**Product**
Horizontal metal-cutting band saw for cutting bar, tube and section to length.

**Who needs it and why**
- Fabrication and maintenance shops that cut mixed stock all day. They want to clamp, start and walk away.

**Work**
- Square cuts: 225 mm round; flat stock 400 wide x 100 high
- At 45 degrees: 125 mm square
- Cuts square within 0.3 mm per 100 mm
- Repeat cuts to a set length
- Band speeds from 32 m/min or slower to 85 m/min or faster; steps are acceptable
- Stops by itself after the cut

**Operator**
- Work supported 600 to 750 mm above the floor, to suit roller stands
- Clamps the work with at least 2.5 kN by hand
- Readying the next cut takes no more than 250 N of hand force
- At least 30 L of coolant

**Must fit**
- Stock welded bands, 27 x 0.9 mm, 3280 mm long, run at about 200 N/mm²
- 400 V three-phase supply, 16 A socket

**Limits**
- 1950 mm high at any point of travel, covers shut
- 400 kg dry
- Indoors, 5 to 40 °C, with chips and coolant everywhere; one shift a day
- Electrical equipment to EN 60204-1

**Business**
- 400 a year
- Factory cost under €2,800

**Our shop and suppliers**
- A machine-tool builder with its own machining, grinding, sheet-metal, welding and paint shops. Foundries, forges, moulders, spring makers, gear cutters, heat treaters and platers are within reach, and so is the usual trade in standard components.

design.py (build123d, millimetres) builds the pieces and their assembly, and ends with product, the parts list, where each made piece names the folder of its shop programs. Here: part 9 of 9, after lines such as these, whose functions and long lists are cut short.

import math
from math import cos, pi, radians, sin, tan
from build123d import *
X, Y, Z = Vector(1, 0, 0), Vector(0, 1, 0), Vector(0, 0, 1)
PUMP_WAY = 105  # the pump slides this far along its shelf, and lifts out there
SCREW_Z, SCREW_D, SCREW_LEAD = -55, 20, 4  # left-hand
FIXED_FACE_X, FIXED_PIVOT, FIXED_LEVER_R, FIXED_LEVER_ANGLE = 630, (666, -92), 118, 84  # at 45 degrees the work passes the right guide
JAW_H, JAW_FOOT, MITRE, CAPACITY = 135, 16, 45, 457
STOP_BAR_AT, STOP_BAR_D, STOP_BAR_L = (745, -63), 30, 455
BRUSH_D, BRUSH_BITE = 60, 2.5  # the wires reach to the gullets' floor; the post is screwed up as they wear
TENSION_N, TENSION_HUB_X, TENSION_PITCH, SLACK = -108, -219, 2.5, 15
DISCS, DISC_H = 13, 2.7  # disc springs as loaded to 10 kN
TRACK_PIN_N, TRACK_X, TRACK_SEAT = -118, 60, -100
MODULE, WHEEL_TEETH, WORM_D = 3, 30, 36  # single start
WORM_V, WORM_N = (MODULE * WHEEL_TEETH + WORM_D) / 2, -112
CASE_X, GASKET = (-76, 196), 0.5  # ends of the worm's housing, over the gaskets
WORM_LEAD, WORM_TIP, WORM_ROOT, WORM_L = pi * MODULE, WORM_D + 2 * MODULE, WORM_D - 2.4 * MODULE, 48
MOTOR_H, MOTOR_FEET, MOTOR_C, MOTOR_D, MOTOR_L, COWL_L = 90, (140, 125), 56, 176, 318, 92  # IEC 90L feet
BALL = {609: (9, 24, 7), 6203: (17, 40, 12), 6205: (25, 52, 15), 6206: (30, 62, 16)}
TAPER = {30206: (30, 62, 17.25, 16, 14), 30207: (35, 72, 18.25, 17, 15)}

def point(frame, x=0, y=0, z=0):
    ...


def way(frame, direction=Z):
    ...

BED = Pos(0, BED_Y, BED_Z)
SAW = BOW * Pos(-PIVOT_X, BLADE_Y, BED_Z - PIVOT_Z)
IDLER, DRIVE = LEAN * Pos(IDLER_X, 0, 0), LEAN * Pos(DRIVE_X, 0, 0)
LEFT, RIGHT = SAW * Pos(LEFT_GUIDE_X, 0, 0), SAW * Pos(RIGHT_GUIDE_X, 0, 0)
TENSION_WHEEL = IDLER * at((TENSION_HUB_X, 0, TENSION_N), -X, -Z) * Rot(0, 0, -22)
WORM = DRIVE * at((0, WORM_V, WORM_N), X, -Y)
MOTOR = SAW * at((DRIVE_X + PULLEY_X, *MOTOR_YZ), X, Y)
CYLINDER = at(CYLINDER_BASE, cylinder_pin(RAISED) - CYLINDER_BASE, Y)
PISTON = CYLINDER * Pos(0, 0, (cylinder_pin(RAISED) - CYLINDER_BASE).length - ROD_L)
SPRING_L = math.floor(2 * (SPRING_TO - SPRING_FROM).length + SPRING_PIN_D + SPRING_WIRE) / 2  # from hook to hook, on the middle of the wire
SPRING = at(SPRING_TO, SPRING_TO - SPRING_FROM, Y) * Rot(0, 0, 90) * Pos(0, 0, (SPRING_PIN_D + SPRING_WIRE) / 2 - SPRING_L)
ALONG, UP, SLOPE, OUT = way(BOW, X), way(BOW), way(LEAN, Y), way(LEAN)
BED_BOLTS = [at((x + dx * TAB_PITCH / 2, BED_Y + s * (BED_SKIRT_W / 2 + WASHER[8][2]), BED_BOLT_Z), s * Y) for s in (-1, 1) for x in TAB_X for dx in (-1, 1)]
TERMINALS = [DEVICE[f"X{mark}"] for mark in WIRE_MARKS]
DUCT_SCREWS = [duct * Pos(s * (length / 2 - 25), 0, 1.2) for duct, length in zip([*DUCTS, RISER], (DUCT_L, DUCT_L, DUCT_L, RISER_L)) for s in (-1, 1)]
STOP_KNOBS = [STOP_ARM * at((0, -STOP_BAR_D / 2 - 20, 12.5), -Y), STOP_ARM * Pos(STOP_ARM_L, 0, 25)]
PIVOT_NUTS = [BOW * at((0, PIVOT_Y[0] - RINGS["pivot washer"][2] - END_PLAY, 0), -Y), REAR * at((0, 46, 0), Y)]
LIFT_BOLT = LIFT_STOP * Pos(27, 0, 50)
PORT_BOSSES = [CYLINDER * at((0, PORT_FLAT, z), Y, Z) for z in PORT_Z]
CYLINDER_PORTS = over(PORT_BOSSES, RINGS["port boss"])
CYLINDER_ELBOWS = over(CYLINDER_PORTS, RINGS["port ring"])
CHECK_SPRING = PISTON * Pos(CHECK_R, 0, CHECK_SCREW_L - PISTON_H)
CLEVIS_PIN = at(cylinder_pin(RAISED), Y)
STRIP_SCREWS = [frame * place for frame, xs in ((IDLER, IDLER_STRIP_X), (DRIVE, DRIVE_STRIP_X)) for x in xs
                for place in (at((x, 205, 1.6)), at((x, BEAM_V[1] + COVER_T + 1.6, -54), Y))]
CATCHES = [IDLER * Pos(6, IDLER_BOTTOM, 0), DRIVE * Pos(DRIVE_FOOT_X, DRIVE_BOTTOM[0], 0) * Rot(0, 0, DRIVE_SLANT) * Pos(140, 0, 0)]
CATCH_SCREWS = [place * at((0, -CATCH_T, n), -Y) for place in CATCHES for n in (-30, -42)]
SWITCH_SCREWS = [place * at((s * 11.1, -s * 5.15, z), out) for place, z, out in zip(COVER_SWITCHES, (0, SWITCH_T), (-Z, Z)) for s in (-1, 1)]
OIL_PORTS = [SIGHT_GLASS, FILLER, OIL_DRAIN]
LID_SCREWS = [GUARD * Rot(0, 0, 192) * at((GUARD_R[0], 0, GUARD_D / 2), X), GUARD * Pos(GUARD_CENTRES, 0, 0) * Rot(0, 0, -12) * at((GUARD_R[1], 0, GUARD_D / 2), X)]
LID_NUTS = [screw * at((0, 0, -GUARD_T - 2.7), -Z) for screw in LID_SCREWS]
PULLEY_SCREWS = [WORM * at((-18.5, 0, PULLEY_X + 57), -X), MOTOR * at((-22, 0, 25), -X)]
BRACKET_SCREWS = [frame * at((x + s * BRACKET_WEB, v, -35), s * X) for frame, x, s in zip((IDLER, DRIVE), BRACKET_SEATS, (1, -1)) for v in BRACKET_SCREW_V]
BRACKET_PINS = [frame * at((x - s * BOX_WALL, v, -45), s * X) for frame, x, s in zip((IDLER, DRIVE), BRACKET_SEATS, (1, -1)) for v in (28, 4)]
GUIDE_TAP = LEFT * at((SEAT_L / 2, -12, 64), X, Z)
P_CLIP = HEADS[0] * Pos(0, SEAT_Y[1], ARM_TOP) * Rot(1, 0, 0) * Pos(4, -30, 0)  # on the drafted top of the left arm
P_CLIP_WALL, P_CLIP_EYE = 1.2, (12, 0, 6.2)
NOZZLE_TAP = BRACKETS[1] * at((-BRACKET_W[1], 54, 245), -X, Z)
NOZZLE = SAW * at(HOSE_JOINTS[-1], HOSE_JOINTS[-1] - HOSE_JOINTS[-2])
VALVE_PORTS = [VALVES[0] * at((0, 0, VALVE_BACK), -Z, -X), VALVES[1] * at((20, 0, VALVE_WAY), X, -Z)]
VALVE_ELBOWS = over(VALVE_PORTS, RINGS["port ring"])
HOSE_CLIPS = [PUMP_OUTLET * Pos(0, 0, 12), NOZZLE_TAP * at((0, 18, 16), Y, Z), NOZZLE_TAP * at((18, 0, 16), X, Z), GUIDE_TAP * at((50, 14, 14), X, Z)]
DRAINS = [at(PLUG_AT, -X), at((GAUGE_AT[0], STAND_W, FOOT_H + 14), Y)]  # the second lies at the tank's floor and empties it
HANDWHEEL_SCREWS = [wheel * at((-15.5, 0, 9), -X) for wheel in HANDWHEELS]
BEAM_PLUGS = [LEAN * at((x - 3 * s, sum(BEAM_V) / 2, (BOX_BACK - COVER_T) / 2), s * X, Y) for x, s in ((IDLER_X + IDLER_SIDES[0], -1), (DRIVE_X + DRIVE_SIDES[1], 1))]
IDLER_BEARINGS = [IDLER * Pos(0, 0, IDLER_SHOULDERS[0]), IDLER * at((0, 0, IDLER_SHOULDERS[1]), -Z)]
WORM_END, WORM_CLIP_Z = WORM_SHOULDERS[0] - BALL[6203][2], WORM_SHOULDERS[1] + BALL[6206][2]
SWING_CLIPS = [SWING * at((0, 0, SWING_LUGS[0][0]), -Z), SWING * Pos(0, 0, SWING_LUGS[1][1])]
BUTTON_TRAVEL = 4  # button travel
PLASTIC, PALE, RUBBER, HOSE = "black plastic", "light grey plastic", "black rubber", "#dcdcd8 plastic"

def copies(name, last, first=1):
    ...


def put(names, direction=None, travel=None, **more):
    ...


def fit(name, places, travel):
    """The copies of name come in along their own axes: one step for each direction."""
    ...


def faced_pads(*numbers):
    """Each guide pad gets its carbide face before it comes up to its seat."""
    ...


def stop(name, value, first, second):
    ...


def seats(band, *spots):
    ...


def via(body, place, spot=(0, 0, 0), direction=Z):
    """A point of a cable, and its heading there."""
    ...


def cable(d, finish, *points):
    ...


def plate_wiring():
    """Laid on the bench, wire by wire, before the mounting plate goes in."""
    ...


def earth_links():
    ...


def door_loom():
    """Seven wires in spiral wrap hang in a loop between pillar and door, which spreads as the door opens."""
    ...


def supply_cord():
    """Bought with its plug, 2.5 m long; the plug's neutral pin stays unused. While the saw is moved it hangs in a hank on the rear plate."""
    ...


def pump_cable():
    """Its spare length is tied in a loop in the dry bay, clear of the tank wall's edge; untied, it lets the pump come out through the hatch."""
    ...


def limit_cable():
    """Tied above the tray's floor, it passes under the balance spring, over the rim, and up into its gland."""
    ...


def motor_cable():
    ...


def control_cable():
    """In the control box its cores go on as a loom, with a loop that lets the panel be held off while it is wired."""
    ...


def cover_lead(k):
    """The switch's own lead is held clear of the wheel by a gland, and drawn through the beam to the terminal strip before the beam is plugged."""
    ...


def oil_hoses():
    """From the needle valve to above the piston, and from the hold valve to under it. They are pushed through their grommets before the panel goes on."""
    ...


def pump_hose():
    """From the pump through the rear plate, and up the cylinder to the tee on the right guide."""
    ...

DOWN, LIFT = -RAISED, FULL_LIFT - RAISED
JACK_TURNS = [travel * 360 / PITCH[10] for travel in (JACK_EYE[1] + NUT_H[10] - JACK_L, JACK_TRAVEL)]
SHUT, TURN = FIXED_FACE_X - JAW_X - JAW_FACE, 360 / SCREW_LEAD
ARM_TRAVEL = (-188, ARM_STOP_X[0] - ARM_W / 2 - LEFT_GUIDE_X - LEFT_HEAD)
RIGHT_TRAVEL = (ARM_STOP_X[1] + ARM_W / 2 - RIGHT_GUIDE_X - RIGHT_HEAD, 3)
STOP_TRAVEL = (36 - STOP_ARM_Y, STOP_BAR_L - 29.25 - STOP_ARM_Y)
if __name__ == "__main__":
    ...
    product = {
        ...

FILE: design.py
        "stops": [
            stop("bow", DOWN, "Drive box-1", "Rest bolt-1"),
            stop("bow", LIFT, "Bow support-1", "Lift bolt-1"),
            stop("vise", SHUT, "Moving jaw-1", "Fixed jaw-1"),
            stop("vise", SHUT - CAPACITY, "Nut carrier-1", "Bed-1"),
            stop("feed knob", 1080, "Feed needle-1", "Feed bonnet-1"),
            *[stop("hold knob", angle, "Hold plug-1", "Hold stop pin-1") for angle in (0, 90)],
            stop("belt jack", JACK_TURNS[0], "Belt jack screw-1", "Belt jack nut-1"),
            stop("belt jack", JACK_TURNS[1], "Belt jack stop nut-1", "Motor plate-1"),
            stop("tension", SLACK, "Tension slide-1", "Slide base-1"),
            stop("guide arm", ARM_TRAVEL[0], "Left guide arm-1", "Left rail bracket-1"),
            stop("guide arm", ARM_TRAVEL[1], "Left guide arm-1", "Arm stop-1"),
            stop("right guide arm", RIGHT_TRAVEL[0], "Right guide arm-1", "Arm stop-1"),
            stop("right guide arm", RIGHT_TRAVEL[1], "Right guide arm-1", "Drive box-1"),
            stop("length stop.slide", STOP_TRAVEL[0], "Stop arm-1", "Stop bracket-1"),
            stop("length stop.slide", STOP_TRAVEL[1], "Stop arm-1", "Stop bar circlip-1"),
            *[stop("moving jaw", angle, "Moving jaw-1", "Clamp stud-1") for angle in (0, MITRE)],
            *[stop("fixed jaw", angle, "Fixed jaw-1", "Clamp stud-2") for angle in (0, MITRE)],
        ],
        "loops": [{"between": ["piston", "bow"], "at": CLEVIS_PIN.position, "axis": Y}],
        "couples": [
            {"follows": "worm", "drive": "drive wheel", "ratio": WHEEL_TEETH, "between": ["Worm shaft-1", "Worm wheel-1"]},
            {"follows": "motor", "drive": "worm", "between": ["Motor pulley-1", "Worm pulley-1"], "belt": "V-belt-1"},  # on the 50 m/min step; the belt is shifted by hand to the other three
            {"follows": "idler wheel", "drive": "drive wheel", "between": ["Idler wheel-1", "Drive wheel-1"], "belt": "Blade-1"},
            {"follows": "vise", "drive": "vise wheel", "ratio": -SCREW_LEAD / 360, "between": ["Vise nut-1", "Lead screw-1"], "left": True},
            {"follows": "tension", "drive": "tension wheel", "ratio": TENSION_PITCH / 360, "between": ["Slide base-1", "Tension screw-1"], "left": True},
        ],
        "followers": [
            {"joint": "limit plunger", "between": ["Limit plunger-1", "Trip screw-1"], "toward": -1},
            {"joint": "idler cover switch", "between": ["Cover switch lever-1", "Idler cover-1"], "toward": 1},
            {"joint": "drive cover switch", "between": ["Cover switch lever-2", "Drive cover-1"], "toward": 1},
            {"joint": "motor swing", "between": ["Belt jack screw-1", "Gear case-1"], "toward": -1},
            {"joint": "tracking", "between": ["Axle block-1", "Tracking screw-1"], "toward": 1},
        ],
        "springs": [
            {"copy": "Balance spring-1", "from": ["frame", SPRING.position], "to": ["bow", point(SPRING, z=SPRING_L)]},
            {"copy": "Check spring-1", "from": ["piston", CHECK_SPRING.position], "to": ["check ball", point(CHECK_SPRING, z=8)]},
            {"copy": "Tracking spring-1", "from": ["tracking", point(IDLER, TRACK_X, 0, -116)], "to": ["tension", point(IDLER, TRACK_X, 0, TRACK_SEAT)]},
        ],
        "bends": [["Cover catch-1", "Idler cover-1"], ["Cover catch-2", "Drive cover-1"]],
        # 10.1 N m at 1420 rpm through the belt (0.95) and the 30:1 worm (0.72)
        "drives": [{"joint": "drive wheel", "by": ["Motor housing-1", "Motor shaft-1"], "rated": 197, "peak": 450, "speed": 298, "brake": False}],
        "tools": [{"on": "Bed-1", "at": point(BED, FIXED_FACE_X - 127, 0, 0), "payload_kg": 200}],
        # The feed oil is topped up through the fill plug with the bow right up, and the bow worked until the hoses are free of air; they hold 35 mL more.
        "fills": [{"in": "Gear case-1", "of": "mineral oil", "litres": 0.25}, {"in": "Cylinder tube-1", "of": "mineral oil", "litres": 0.255}],
        # Supply: 400 V, three phases and earth, 4.4 A, by the cord to its terminals, by the door loom to the main switch and back to the 6 A breaker QF1.
        # Saw motor, 1.5 kW, 4 A: contactor KM1 and overload relay FR, by the motor cable. Pump, 90 W, 0.3 A: contactor KM2, by the pump cable; its own cut-out guards its winding.
        # Control: 24 V AC, 0.45 A, from transformer TC between the 1 A breakers QF2 and QF3, earthed at 0. The control cable reaches lamp, start, stop, emergency stop,
        # pump selector and the terminal strip of the two cover switches; these and the limit switch, which has its own cable, lie in series with the emergency stop.
        "harnesses": [plate_wiring(), earth_links(), door_loom(), supply_cord(), pump_cable(), limit_cable(), motor_cable(), control_cable(), cover_lead(0), cover_lead(1), *oil_hoses(), pump_hose()],
        "cables": [
            cable(10, HOSE, via("bow", NOZZLE_TAP, (14, 0, 16), X), via("bow", NOZZLE_TAP, (28, 0, 16), X), via("bow", SAW, (690, 60, 325), (-1, 0, 0.4)), via("bow", SAW, (624, 62, 349), (-1, 0, 0.45)), via("bow", SAW, (550, 62, 389), (-1, 0, 0.75)),
                  via("guide arm", LEFT, (102, 62, 493), (-1, 0, 0.2)), via("guide arm", LEFT, (20, 52, 446), (-0.1, -0.3, -1)), via("guide arm", P_CLIP * Pos(0, 5, 0), P_CLIP_EYE, -Y),
                  via("guide arm", P_CLIP * Pos(0, -5, 0), P_CLIP_EYE, -Y), via("guide arm", LEFT, (66, -42, 368), (1, -0.2, -0.5)),
                  via("guide arm", LEFT, (100, -36, 320), -Z), via("guide arm", LEFT, (78, -34, 240), (-0.5, 0, -1)), via("guide arm", GUIDE_TAP, (66, 14, 14), -X),
                  via("guide arm", GUIDE_TAP, (46, 14, 14), -X)),  # coolant, from the tee to the left guide
        ],
        "order": [
            # the stand
            put(["Tank floor-1"]),
            put(["Front panel-1"], -Y, 50),
            put(["Back panel-1"], Y, 50),
            put(copies("Rear plate nut", 4), -Y, 20),
            {"group": "cabinet", "steps": [
                put(["Cabinet-1"]),
                put(copies("Standoff", 4), -Y, 20),
                put(["Earth stud-1"], X, 30),
                put(copies("Tie lug", 5, 4), Y, 130),
                put(["Tie lug-10"], -Y, 30),
                put(["Cabinet end-1"], -Z, 30),
                put(["Cabinet end-2"], Z, 30),
            ]},
            put(["@cabinet"], -Y, 100),
            put(["Left end panel-1"], -X, 50),
            put(["Right end panel-1"], X, 50),
            put(copies("Foot", 2), -Z, 50),
            put(["Tank wall-1"], Z, 450),
            put(["Pump shelf-1"], path=[-Y * 20, Z * 300]),
            put(["Deck-1", "Tray beam-1"], Z, 150),
            put(["Chip tray-1"], Z, 60),
            put(copies("Pedestal", 2), Z, 60),
            put(copies("Pedestal tab", 4), Z, 60),
            put([*copies("Anchor lug", 2), "Drain boss-1"], -X, 60),
            put(copies("Anchor lug", 4, 3), X, 60),
            put([*copies("Door hinge pin", 2), "Drain boss-2", "Tie lug-8"], Y, 40),
            put(copies("Tie lug", 7, 6), Z, 30),
            put(["Door seal-1"], Y, 20),
            *fit("Drain ring", DRAINS, 30),
            *fit("Drain plug", DRAINS, 30),
            put(["Level gauge-1"], -Y, 50),
            put(copies("Gauge nut", 2), path=[Y * 30, Z * 130, Y * 600]),
            put(["Supply gland-1", *copies("Stand gland", 2), "Cable gland-1"], Y, 30),
            put(["Cable gland-2"], path=[X * 200, Y * 200]),
            put(copies("Gland nut", 4), path=[-Y * 30, -X * 200, Y * 100]),
            put(["Gland nut-5"], path=[-X * 200, Y * 200]),
            {"group": "pump", "steps": [
                put(["Coolant pump-1"]),
                put(["Cable gland-4"], -X, 30),
                put(["Pump lid-1"], -Y, 30),
            ]},
            put(["@pump"], path=[X * PUMP_WAY, Z * 74, Y * 40, Z * 27, Y * 250]),
            put(["Pump screw-1", "Pump screw-4"], path=[Z * 17, X * 35, Y * 200]),
            put(copies("Pump screw", 3, 2), path=[Z * 17, -X * 35, Y * 200]),
            put(["Pump hose tail-1"], path=[X * 14, Y * 200]),
            put(["Hose clip-1"], path=[X * 20, Y * 200]),
            {"group": "rear plate", "steps": [put(["Rear plate-1"]), put(["Tie lug-9"], Y, 30), put(["Hose grommet-3"], Y, 30)]},
            put(["@rear plate"], Y, 30),
            put(copies("Rear plate screw", 4), Y, 30),

            {"group": "electrics", "steps": [
                put(["Mounting plate-1"]),
                put(["DIN rail-1", "Short DIN rail-1", "Transformer-1", "Earth bar-1", *copies("Duct", 3), "Loom pillar-1"], Y, 30),
                put(["Riser duct-1"], Y, 60),
                put(copies("Earth bar lock washer", 2), Y, 100),
                put([*copies("DIN rail screw", 4), *copies("Transformer screw", 2), *copies("Earth bar screw", 2), *copies("Duct screw", len(DUCT_SCREWS))], Y, 100),
                put(["Main breaker-1", "Transformer breaker-1", "Control breaker-1", *copies("Contactor", 2), "Overload relay-1"], Y, 100),
                *[put([f"Terminal-{k + 1}", f"Terminal bar-{k + 1}"], Y, 100) for k in range(len(TERMINALS))],
                put(copies("Rail end stop", 2), Y, 100),
            ]},
            put(["@electrics"], Y, 200),
            put(copies("Mounting plate screw", 4), Y, 200),
            put(["Earth lug-1"], path=[X * 22, Y * 200]),
            put(["Earth lock washer-1"], path=[X * 22, Y * 200]),
            put(["Earth nut-1"], path=[X * 22, Y * 200]),
            # bed and vise
            {"group": "bed", "steps": [
                put(["Bed-1"]),
                put(["Pivot bearing cup-1", "Pivot bearing needles-1"], -Y, 100),
                put(["Pivot bearing cup-2", "Pivot bearing needles-2"], Y, 100),
                put(copies("Grease nipple", 2), X, 30),
                {"group": "carrier", "steps": [
                    put(["Nut carrier-1"]),
                    put(["Vise nut-1"], -Z, 60),
                    put(["Vise nut pin-1"], X, 70),
                ]},
                put(["@carrier"], -Z, 150),
                put(["Lead screw-1"], -X, 600),
                put(["Vise nut plunger-1"], -Z, 100),
                put(["Mitre scale-1"], Y, 20),
                put(copies("Mitre scale screw", 2), Y, 20),
                put(["Screw thrust washer-1"], -X, 150),
                put(["Screw support-1"], -X, 150),
                put(copies("Screw support washer", 2), -X, 150),
                put(copies("Screw support bolt", 2), -X, 150),
                put(["Handwheel key-1"], -Z, 20),
                put(["Vise handwheel-1"], -X, 60),
                put(["Handwheel set screw-1"], Z, 30),
                put(["Vise handle-1"], -X, 30),
            ]},
            put(["@bed"], Z, 100),
            *fit("Bed washer", BED_BOLTS, 30),
            *fit("Bed bolt", BED_BOLTS, 50),
            put(copies("Bed nut", 2), path=[Y * 50, -Z * 50, X * 250, -Y * 300]),
            put(copies("Bed nut", 4, 3), path=[Y * 50, -Z * 50, -X * 250, -Y * 300]),
            put(copies("Bed nut", 6, 5), path=[-Y * 50, -Z * 50, X * 250, -Y * 300]),
            put(copies("Bed nut", 8, 7), path=[-Y * 50, -Z * 50, -X * 250, -Y * 300]),
            put(["Moving jaw-1", "Fixed jaw-1"], Z, 50),
            put(copies("Jaw bush", 2), Z, 150),
            put([*copies("Jaw screw", 2), *copies("Clamp washer", 2)], Z, 150),
            put(["Mitre washer-1"], Z, 150),
            put(["Mitre bolt-1"], Z, 150),
            put([*copies("Clamp stud", 2), *copies("Clamp lever", 2)], Z, 150),
            put(["Stop bracket-1"], -Y, 50),
            put([*copies("Stop bracket screw", 2), "Stop bar-1"], -Y, 60),
            put(["Stop bar set screw-1"], -Z, 30),
            {"group": "length stop", "steps": [
                put(["Stop arm-1"]),
                put(["Stop rod-1"], Y, 30),
                put(["Stop knob-2", "Stop knob stud-2"], -Y, 40),
            ]},
            put(["@length stop"], -Y, STOP_BAR_L),
            put(["Stop knob-1", "Stop knob stud-1"], way(STOP_KNOBS[0]), 40),
            put(["Stop bar circlip-1"], -Y, 20),
            put(["Rest nut-1"], Z, 30),
            put(["Rest bolt-1"], Z, 100),
            put(["Lift stop-1", "Spring bracket-1", "Spring cover-1", "Cylinder stud-1"], Y, 150),
            put([*copies("Lift stop screw", 2), *copies("Spring bracket screw", 2), *copies("Spring cover screw", 2)], Y, 150),
            put(["Lift nut-1"], way(LIFT_BOLT), 20),
            put(["Lift bolt-1"], way(LIFT_BOLT), 60),
            put(["Switch spacer-1"], Y, 150),
            put(["Limit switch-1", "Limit plunger-1"], Y, 150),
            put(copies("Limit switch screw", 2), Y, 150),
            put(["Cable gland-3"], -Z, 30),
            put(["Adjuster nut-2"], X, 30),
            put(["Spring adjuster-1"], X, 200),
            put(["Adjuster nut-1"], -X, 60),
            # the bow, built aside
            {"group": "bow", "steps": [
                put(["Drive box-1"]),
                put(copies("Bow dowel", 2), -OUT, 40),
                {"group": "gearbox", "steps": [
                    put(["Gear case-1"]),
                    put(["Rear bearing cup-1"], OUT, 120),
                    {"group": "output shaft", "steps": [
                        put(["Output shaft-1"]),
                        put(["Worm wheel key-1"], ALONG, 30),
                        put(["Worm wheel-1"], -OUT, 80),
                        put(["Output spacer-1"], -OUT, 40),
                        put(["Rear bearing cone-1"], -OUT, 40),
                        put(["Front bearing cone-1"], OUT, 80),
                    ]},
                    put(["@output shaft"], OUT, 120),
                    put(["Output cap shim-1"], OUT, 100),
                    {"group": "output cap", "steps": [
                        put(["Output cap-1"]),
                        put(["Front bearing cup-1"], -OUT, 40),
                        put(["Output seal-1"], OUT, 20),
                        put(["Output cap seal-1"], -OUT, 20),
                    ]},
                    put(["@output cap"], OUT, 100),
                    put(copies("Output cap screw", 4), OUT, 80),
                    put(["Worm shaft-1"], ALONG, 280, lead=WORM_LEAD, at=WORM.position),
                    put(["Worm end bearing inner-1", "Worm end bearing outer-1"], -ALONG, 40),
                    put(["Input bearing inner-1", "Input bearing outer-1"], ALONG, 140),
                    put(["Worm circlip-1"], ALONG, 120),
                    put(["End cap gasket-1"], -ALONG, 30),
                    put(["Worm end cap-1"], -ALONG, 30),
                    put(copies("End cap screw", 4), -ALONG, 30),
                    put(["Input cover gasket-1"], ALONG, 120),
                    put(["Input cover-1"], ALONG, 120),
                    put([*copies("Input cover screw", 2), "Input seal-1"], ALONG, 120),
                    *fit("Oil plug ring", OIL_PORTS, 20),
                    put(["Oil drain plug-1"], -SLOPE, 30),
                    put(["Sight glass-1"], -ALONG, 30),
                    put(["Breather plug-1"], SLOPE, 30),
                ]},
                put(["@gearbox"], -OUT, 150),
                put(copies("Gear case screw", 3), OUT, 100),
                put(["Beam-1"], SLOPE, 100),
                put(["Idler box-1"], -SLOPE, 100),
                put(copies("Beam lock washer", 6), SLOPE, 100),
                put(copies("Beam screw", 6), SLOPE, 100),
                put(["Slide base-1"], -OUT, 60),
                put(copies("Slide base screw", 6), -OUT, 60),
                {"group": "slide", "steps": [
                    put(["Tension slide-1"]),
                    put(["Tension scale-1"], OUT, 20),
                    put(["Tracking spring-1"], -OUT, 40),
                    {"group": "axle", "steps": [
                        put(["Axle block-1"]),
                        put(["Idler axle-1"], OUT, 50),
                    ]},
                    put(["@axle"], -OUT, 130),
                    put(["Tracking pin-1"], SLOPE, 120),
                    put(["Tracking screw-1"], -OUT, 60),
                ]},
                put(["@slide"], -OUT, 130),
                put(copies("Keeper", 2), -OUT, 50),
                put(copies("Keeper washer", 4), -OUT, 60),
                put(copies("Keeper screw", 4), -OUT, 60),
                {"group": "spring stack", "steps": [
                    put(["Spring collar-1"]),
                    *[put([copy], -ALONG, 70) for copy in ("Pointer ring-1", *copies("Disc spring", DISCS)[::-1])],
                    put(["Tension bearing seat-1", "Tension bearing balls-1", "Tension bearing washer-1"], -ALONG, 70),
                ]},
                put(["@spring stack"], path=[ALONG * 12, -OUT * 60]),
                put(["Tension screw-1"], -ALONG, 160),
                put(["Handwheel key-2"], way(TENSION_WHEEL, X), 20),
                put(["Tension handwheel-1"], -ALONG, 50),
                put(["Handwheel set screw-2"], way(HANDWHEEL_SCREWS[1]), 30),
                put(["Tension handle-1"], -ALONG, 30),
                put(["Blade-1"], OUT, 100),
                {"group": "idler wheel", "steps": [
                    put(["Idler wheel-1"]),
                    put(["Idler bearing inner-2", "Idler bearing outer-2"], -OUT, 40),
                    put(["Idler spacer-1"], OUT, 40),
                    put(["Idler bearing inner-1", "Idler bearing outer-1"], OUT, 40),
                ]},
                put(["@idler wheel"], OUT, 80),
                put(["Drive wheel-1"], OUT, 80),
                put(["Drive clamping set-1"], OUT, 60),
                put(["Idler end washer-1"], OUT, 40),
                put(["Idler lock washer-1"], OUT, 50),
                put(["Idler bolt-1"], OUT, 50),
                put(["Back guard-1"], -OUT, 100),
                put(copies("Back guard screw", 4), -OUT, 30),
                put(["Top guard-1"], OUT, 30),
                put(copies("Top guard screw", 2), OUT, 30),
                put(["Left rail bracket-1", "Right rail bracket-1"], -Y, 200),
                *fit("Rail bracket washer", BRACKET_SCREWS, 50),
                *fit("Rail bracket screw", BRACKET_SCREWS, 50),
                *fit("Rail bracket pin", BRACKET_PINS, 30),
                {"group": "rail", "steps": [put(["Guide rail-1"]), put(["Arm stop-1"], Y, 20), put(copies("Arm stop screw", 2), Y, 30)]},
                put(["@rail"], -Y, 60),
                put([*copies("Rail screw", 2), *copies("Rail set screw", 4), "Scale-1"], -Y, 60),
                put(copies("Scale lock washer", 2), -Y, 20),
                put(copies("Scale screw", 2), -Y, 20),
            ]},
            {"group": "pivot", "steps": [put(["Pivot shaft-1"]), put(["Pivot spacer-1"], -Y, 300)]},
            put(["@pivot"], Y, 350),
            {"group": "support", "steps": [
                put(["Bow support-1"]),
                put(["Switch striker-1"], -Y, 30),
                put(copies("Striker screw", 2), -Y, 30),
                put(["Trip block-1"], Y, 30),
                put(copies("Trip block bolt", 2), -Y, 30),
                put(["Trip screw-1"], -UP, 50),
                put(["Trip nut-1"], UP, 30),
                put(["Spring pin-1"], Y, 40),
            ]},
            put(["@support"], Y, 200),
            *fit("Pivot washer", PIVOT_NUTS, 40),
            *fit("Pivot nut", PIVOT_NUTS, 40),
            put(["@bow"], path=[OUT * 20, UP * 500]),
            put(["Bow screw plate-1"], Y, 60),
            put(copies("Bow screw", 2), -OUT, 50),
            put(["Balance spring-1"], Y, 150),
            {"group": "cylinder", "steps": [
                put(["Cylinder tube-1"]),
                put(copies("Conduit lug", 2), Y, 30),
                put(["Cylinder foot-1"], -way(CYLINDER), 30),
                *fit("Port boss", PORT_BOSSES, 30),
                {"group": "piston", "steps": [
                    put(["Piston-1"]),
                    *[put([copy], -way(PISTON), 30) for copy in ("Check ball-1", "Check spring-1", "Check screw-1", "Piston seal-1")],
                    put(["Piston rod-1"], way(PISTON), 30),
                ]},
                put(["@piston"], way(CYLINDER), 120),
                {"group": "gland", "steps": [
                    put(["Cylinder gland-1"]),
                    put(["Gland seal-1", "Rod seal-1"], -way(CYLINDER), 60),
                ]},
                put(["@gland"], way(CYLINDER), 200),
                put(["Rod wiper-1", "Fill plug-1"], way(CYLINDER), 200),
                *fit("Cylinder port ring", CYLINDER_PORTS, 30),
                *fit("Cylinder elbow", CYLINDER_ELBOWS, 30),
            ]},
            put(["@cylinder"], Y, 150),
            put(["Stud washer-1"], Y, 20),
            put(["Stud bolt-1"], Y, 30),
            put(["Cylinder bracket-1"], -ALONG, 120),
            put(copies("Cylinder bracket washer", 2), path=[-OUT * 26, SLOPE * 100]),
            put(["Cylinder bracket washer-3"], path=[-OUT * 26, -ALONG * 100]),
            put(copies("Cylinder bracket screw", 2), path=[-OUT * 26, SLOPE * 100]),
            put(["Cylinder bracket screw-3"], path=[-OUT * 26, -ALONG * 100]),
            put(["Clevis pin-1"], Y, 70),
            # motor and belt
            {"group": "motor", "steps": [
                put(["Motor plate-1"]),
                {"group": "belt jack", "steps": [
                    put(["Belt jack screw-1"]),
                    put(["Belt jack nut-1"], -Y, 80),
                ]},
                put(["@belt jack"], Y, 160),
                put(["Belt jack stop nut-1"], -Y, 40),
                put(copies("Motor stud", 4), Y, 30),
                put(["Motor housing-1", "Motor cowl-1", "Motor rating plate-1", "Motor shaft-1"], Y, 60),
                *[put(copies(name, last, last - 1), path=[Y * lift, UP * aside]) for name, lift in (("Motor washer", 12), ("Motor nut", 9.5)) for last, aside in ((2, -40), (4, 40))],
                put(["Motor gland-1"], -ALONG, 30),
            ]},
            put(["@motor"], Y, 300),
            put(["Swing shaft-1"], ALONG, 170),
            *fit("Swing circlip", SWING_CLIPS, 10),
            {"group": "belt guard", "steps": [
                put(["Belt guard back-1"]),
                put(["Belt guard band-1"], ALONG, 30),
                put(["Belt guard lap-1"], -ALONG, 30),
                *fit("Belt lid nut", LID_NUTS, 20),
            ]},
            put(["@belt guard"], ALONG, 120),
            put(copies("Belt guard screw", 3), ALONG, 120),
            put(["Worm pulley key-1"], way(WORM, X), 20),
            put(["Worm pulley-1", "Motor pulley-1"], ALONG, 120),
            *fit("Pulley set screw", PULLEY_SCREWS, 45),
            put(["V-belt-1"], in_place="wound"),
            {"group": "belt lid", "steps": [
                put(["Belt lid-1"]),
                put(["Belt lid band-1"], -ALONG, 30),
            ]},
            put(["@belt lid"], ALONG, 120),
            *fit("Belt lid washer", LID_SCREWS, 30),
            *fit("Belt lid screw", LID_SCREWS, 30),
            # guides
            {"group": "left guide", "steps": [
                put(["Left guide seat-1"]),
                {"group": "left front roller", "steps": [
                    put(["Front roller shaft-1"]),
                    *[put([f"Guide bearing inner-{k}", f"Guide bearing outer-{k}"], -UP, 40) for k in (1, 2, 3)],
                    put(["Roller circlip-1"], -UP, 10),
                ]},
                {"group": "left rear roller", "steps": [
                    put(["Rear roller shaft-1"]),
                    put(["Back bearing washer-1", "Back bearing balls-1", "Back bearing ring-1"], -UP, 50),
                    *[put([f"Guide bearing inner-{k}", f"Guide bearing outer-{k}"], -UP, 40) for k in (4, 5, 6)],
                    put(["Roller circlip-2"], -UP, 10),
                ]},
                put(["@left rear roller"], -UP, 60),
                put(["@left front roller"], -UP, 60),
                put(["Guide plate-1"], -Y, 20),
                put(copies("Guide plate washer", 4), -Y, 30),
                put([*copies("Guide plate screw", 4), "Front roller screw-1"], -Y, 30),
                put(["Rear roller screw-1"], Y, 20),
                put(copies("Guide set screw", 2), -Y, 30),
                put(copies("Guide set nut", 2), -Y, 30),
                *faced_pads(1, 2),
                put(copies("Pad screw", 2), -UP, 50),
                put(["Left guide arm-1"], -ALONG, 100),
                put(["Seat washer-1"], -ALONG, 40),
                put(["Seat screw-1"], -ALONG, 40),
            ]},
            put(["@left guide"], path=[UP * 25, -Y * 160]),
            {"group": "right guide", "steps": [
                put(["Right guide seat-1"]),
                {"group": "right front roller", "steps": [
                    put(["Front roller shaft-2"]),
                    *[put([f"Guide bearing inner-{k}", f"Guide bearing outer-{k}"], -UP, 40) for k in (7, 8, 9)],
                    put(["Roller circlip-3"], -UP, 10),
                ]},
                {"group": "right rear roller", "steps": [
                    put(["Rear roller shaft-2"]),
                    put(["Back bearing washer-2", "Back bearing balls-2", "Back bearing ring-2"], -UP, 50),
                    *[put([f"Guide bearing inner-{k}", f"Guide bearing outer-{k}"], -UP, 40) for k in (10, 11, 12)],
                    put(["Roller circlip-4"], -UP, 10),
                ]},
                put(["@right rear roller"], -UP, 60),
                put(["@right front roller"], -UP, 60),
                put(["Guide plate-2"], -Y, 20),
                put(copies("Guide plate washer", 8, 5), -Y, 30),
                put([*copies("Guide plate screw", 8, 5), "Front roller screw-2"], -Y, 30),
                put(["Rear roller screw-2"], Y, 20),
                put(copies("Guide set screw", 4, 3), -Y, 30),
                put(copies("Guide set nut", 4, 3), -Y, 30),
                *faced_pads(3, 4),
                put(copies("Pad screw", 4, 3), -UP, 50),
                put(["Right guide arm-1"], -ALONG, 100),
                put(["Seat washer-2"], -ALONG, 40),
                put(["Seat screw-2"], -ALONG, 40),
            ]},
            put(["@right guide"], path=[UP * 25, -Y * 160]),
            put(["Arm wedge-1"], Y, 40),
            put(["Arm wedge-2"], path=[-ALONG * 60, Y * 40]),
            put(copies("Arm knob washer", 2), -Y, 80),
            put(copies("Arm knob", 2), -Y, 80),
            put(["Guide tap-1", "Guide tap lever-1"], ALONG, 30),
            put(["P-clip-1"], way(P_CLIP), 20),
            put(["P-clip screw-1"], way(P_CLIP), 20),
            put(["Sliding guard-1"], path=[-ALONG * 10, OUT * 80]),
            put(["Sliding guard screw-1"], -ALONG, 20),
            {"group": "brush post", "steps": [put(["Brush post-1"]), put(["Brush post nut-1"], UP, 30)]},
            put(["@brush post"], path=[-UP * 60, -Y * 200]),
            put(["Brush sleeve-1"], -Y, 60),
            put(["Brush-1"], path=[-UP * 2 * BRUSH_BITE, -Y * 60]),
            put(["Brush screw-1"], -Y, 60),
            put(["Nozzle tap-1", "Nozzle tap lever-1"], -ALONG, 30),
            put(["Pipe connector-1", "Jointed hose-1"], -ALONG, 30),
            put(["Nozzle-1"], way(NOZZLE), 20),
            *[put([f"Hose clip-{k + 1}"], way(HOSE_CLIPS[k]), 20) for k in (1, 2, 3)],
            # control box
            {"group": "control box", "steps": [
                put(["Control box-1"]),
                put(["Control box end-1"], -ALONG, 20),
                put(copies("Panel nut", 6), path=[Y * 20, ALONG * 520]),
                put(["Control box end-2"], ALONG, 20),
                put(["Control gland-1"], Y, 30),
                put(["Earth stud-3"], path=[-Y * 30, -UP * 30, -Y * 120]),
                put(copies("Hose grommet", 2), Y, 30),
                put(["Gland nut-6", "Terminal strip-1"], -Y, 150),
                put(copies("Terminal strip screw", 2), -Y, 150),
                *[put([copy], path=[-Y * 30, -UP * 30, -Y * 120]) for copy in ("Tie mount-1", "Earth lug-3", "Earth lock washer-3", "Earth nut-3")],
            ]},
            put(["@control box"], SLOPE, 60),
            put(copies("Control box screw", 2), path=[SLOPE * 70, -Y * 350]),
            put(copies("Lead gland", 2), path=[SLOPE * 17, UP * 58, -Y * 350]),
            # cover switches and covers
            put(["Cover switch-1", "Cover switch lever-1"], OUT, 50),
            put(["Cover switch-2", "Cover switch lever-2"], OUT, 50),
            *fit("Cover switch screw", SWITCH_SCREWS, 20),
            put(copies("Lead gland", 4, 3), path=[-SLOPE * 17, OUT * 100]),
            *fit("Beam plug", BEAM_PLUGS, 30),
            {"group": "idler cover", "steps": [
                put(["Idler cover-1"]),
                put(["Cover handle-1"], OUT, 30),
                put(copies("Cover handle screw", 2), OUT, 60),
                put(copies("Cover handle nut", 2), -OUT, 30),
                put(["Idler hinge strip-1"], SLOPE, 30),
                put(["Idler hinge pin-1"], -ALONG, 420),
            ]},
            put(["@idler cover"], path=[OUT * 100]),
            {"group": "drive cover", "steps": [
                put(["Drive cover-1"]),
                put(["Cover handle-2"], OUT, 30),
                put(["Brush hood-1"], -SLOPE, 120),
                put(copies("Brush hood screw", 2), OUT, 30),
                put(copies("Brush hood lock washer", 2), -OUT, 30),
                put(copies("Brush hood nut", 2), -OUT, 30),
                put(copies("Cover handle screw", 4, 3), OUT, 60),
                put(copies("Cover handle nut", 4, 3), -OUT, 30),
                put(["Drive hinge strip-1"], SLOPE, 30),
                put(["Drive hinge pin-1"], ALONG, 420),
            ]},
            put(["@drive cover"], path=[OUT * 100]),
            *fit("Strip washer", STRIP_SCREWS, 20),
            *fit("Strip lock washer", STRIP_SCREWS, 20),
            *fit("Strip screw", STRIP_SCREWS, 30),
            put(["Cover catch-1"], -way(CATCHES[0], Y), 30),
            put(["Cover catch-2"], -way(CATCHES[1], Y), 30),
            *fit("Catch screw", CATCH_SCREWS, 20),
            put(["Chip plate-1"], -SLOPE, 20),
            put(["Chip plate screw-1"], -SLOPE, 20),
            # control panel
            {"group": "panel", "steps": [
                put(["Control panel-1"]),
                put(copies("Tie mount", 3, 2), Y, 30),
                put(["Lamp body-1", "Lamp lens-1"], -Y, 60),
                put(["Button barrel-1", "Start button-1"], -Y, 40),
                put(["Button barrel-2", "Stop button-1"], -Y, 40),
                put(["Emergency stop body-1", "Emergency stop head-1"], -Y, 40),
                put(["Selector head-1", "Selector handle-1"], -Y, 40),
                put(["Lamp nut-1", *copies("Button nut", 2), "Emergency stop nut-1", "Selector nut-1", "Valve block-1"], Y, 60),
                put([*copies("Button contacts", 2), "Emergency stop contacts-1", "Selector contacts-1"], Y, 60),
                put(["Hold stop pin-1"], -Y, 60),
                {"group": "hold plug", "steps": [put(["Hold plug-1"]), put(["Hold plug seal-1"], -Y, 60)]},
                put(["@hold plug"], -Y, 60),
                {"group": "feed needle", "steps": [put(["Feed needle-1"]), put(["Needle seal-1"], Y, 30), put(["Feed bonnet-1"], -Y, 60)]},
                put(["@feed needle"], -Y, 60),
                put(["Hold bonnet-1"], -Y, 60),
                put(copies("Valve knob", 2), -Y, 60),
                put(copies("Knob set screw", 2), -UP, 30),
                *fit("Valve port ring", VALVE_PORTS, 30),
                *fit("Valve elbow", VALVE_ELBOWS, 30),
            ]},
            put(["@panel"], -Y, 120),
            put(copies("Panel screw", 6), -Y, 30),
            # the motor's terminal box is closed, then the ducts and the cabinet
            put(["Motor lid-1"], UP, 50),
            put(["Supply plug-1"], Y, 100),
            put(["P-clip-2"], Y, 100),
            put(["P-clip screw-2"], Y, 100),
            put(copies("Duct lid", 3), Y, 150),
            put(["Riser lid-1"], Y, 150),
            {"group": "door", "steps": [
                put(["Door-1"]),
                put(copies("Door hinge socket", 2), -X, 30),
                put(["Earth stud-2", *copies("Tie lug", 3)], -Y, 30),
                put(["Earth lug-2"], -Y, 30),
                put(["Earth lock washer-2"], -Y, 30),
                put(["Lock barrel-1", "Main switch plate-1"], Y, 40),
                put(["Lock nut-1", "Main switch body-1", "Earth nut-2"], -Y, 40),
                put(["Lock cam-1"], -Y, 40),
                put([*copies("Main switch screw", 4), "Main switch knob-1"], Y, 40),
            ]},
            put(["@door"], path=[Z * 24, -X * 10, Y * 100]),
            {"group": "trough", "steps": [
                put(["Trough-1"]),
                put([*copies("Trough end", 2), *copies("Sieve", 2)], Z, 100),
            ]},
            put(["@trough"], -Y, 220),
            put(["Strainer-1"], path=[Z * 135, -Y * 200]),
        ],
        "show": [
            {"move": {"vise wheel": -40 * TURN, "guide arm": 120}, "seconds": 1.2},
            {"move": {"start": BUTTON_TRAVEL, "hold knob": 90, "feed knob": 180}, "seconds": 0.4},
            {"move": {"start": 0, "bow": DOWN, "drive wheel": 1080, "brush": -2160}, "seconds": 3.6, "steady": True},
            {"move": {"bow": 0, "hold knob": 0}, "seconds": 1.2},
        ],
        "tolerances": {  # the seats of rolling bearings, on the sizes as drawn
            "Gear case": seats("JS7", (0, 0, -145), (CASE_X[0] + 8, WORM_V, WORM_N), (CASE_X[1] - 14, WORM_V, WORM_N)),
            "Output cap": seats("JS7", (TAPER[30207][1] / 2, 0, -75)),
            "Idler wheel": seats("JS7", *[point(IDLER.inverse() * place, z=7) for place in IDLER_BEARINGS]),
            "Worm shaft": seats("js5", (BALL[6203][0] / 2, 0, WORM_END + 6), (BALL[6206][0] / 2, 0, 178)),
            "Output shaft": seats("js6", (TAPER[30206][0] / 2, 0, -145), (TAPER[30207][0] / 2, 0, -70)),
            "together": [["Bow support", "Drive box"]],
        },
        "stands": False,
        "mounted": copies("Anchor lug", 4),
        "spec": {
            "grams": 313000,
            "size": [None, None, 1700],
            "volts": 400,
            "watts": 1590,
            "mates": [["Motor plate-1", "IEC 90L base", point(MOTOR, -MOTOR_H, 0, -MOTOR_C - MOTOR_FEET[1] / 2), Y]],
            "work": [
                {"drive": "vise wheel", "by": "hand", "out": "vise", "travel": CAPACITY, "newtons": 3000},
                {"drive": "tension wheel", "by": "arm", "out": "tension", "travel": SLACK, "newtons": 10000},
            ],
            "loads": [
                {"on": "Fixed jaw-1", "newtons": 3000, "way": X, "at": point(BED, FIXED_FACE_X, 0, 50)},
                {"joint": "drive wheel", "newton_metres": 336},  # the full motor on the slowest step
                {"in": "Cylinder tube-1", "bar": 25},
            ],
            "flows": [{"of": "mineral oil", "bar": 25, "in": point(VALVE_ELBOWS[1], 30, 0, 13), "out": point(VALVE_ELBOWS[0], 30, 0, 13),
                       "open": {"hold knob": 90, "feed knob": 1080}, "shut": {"hold knob": 0}, "bore": 1}],
        },
    }
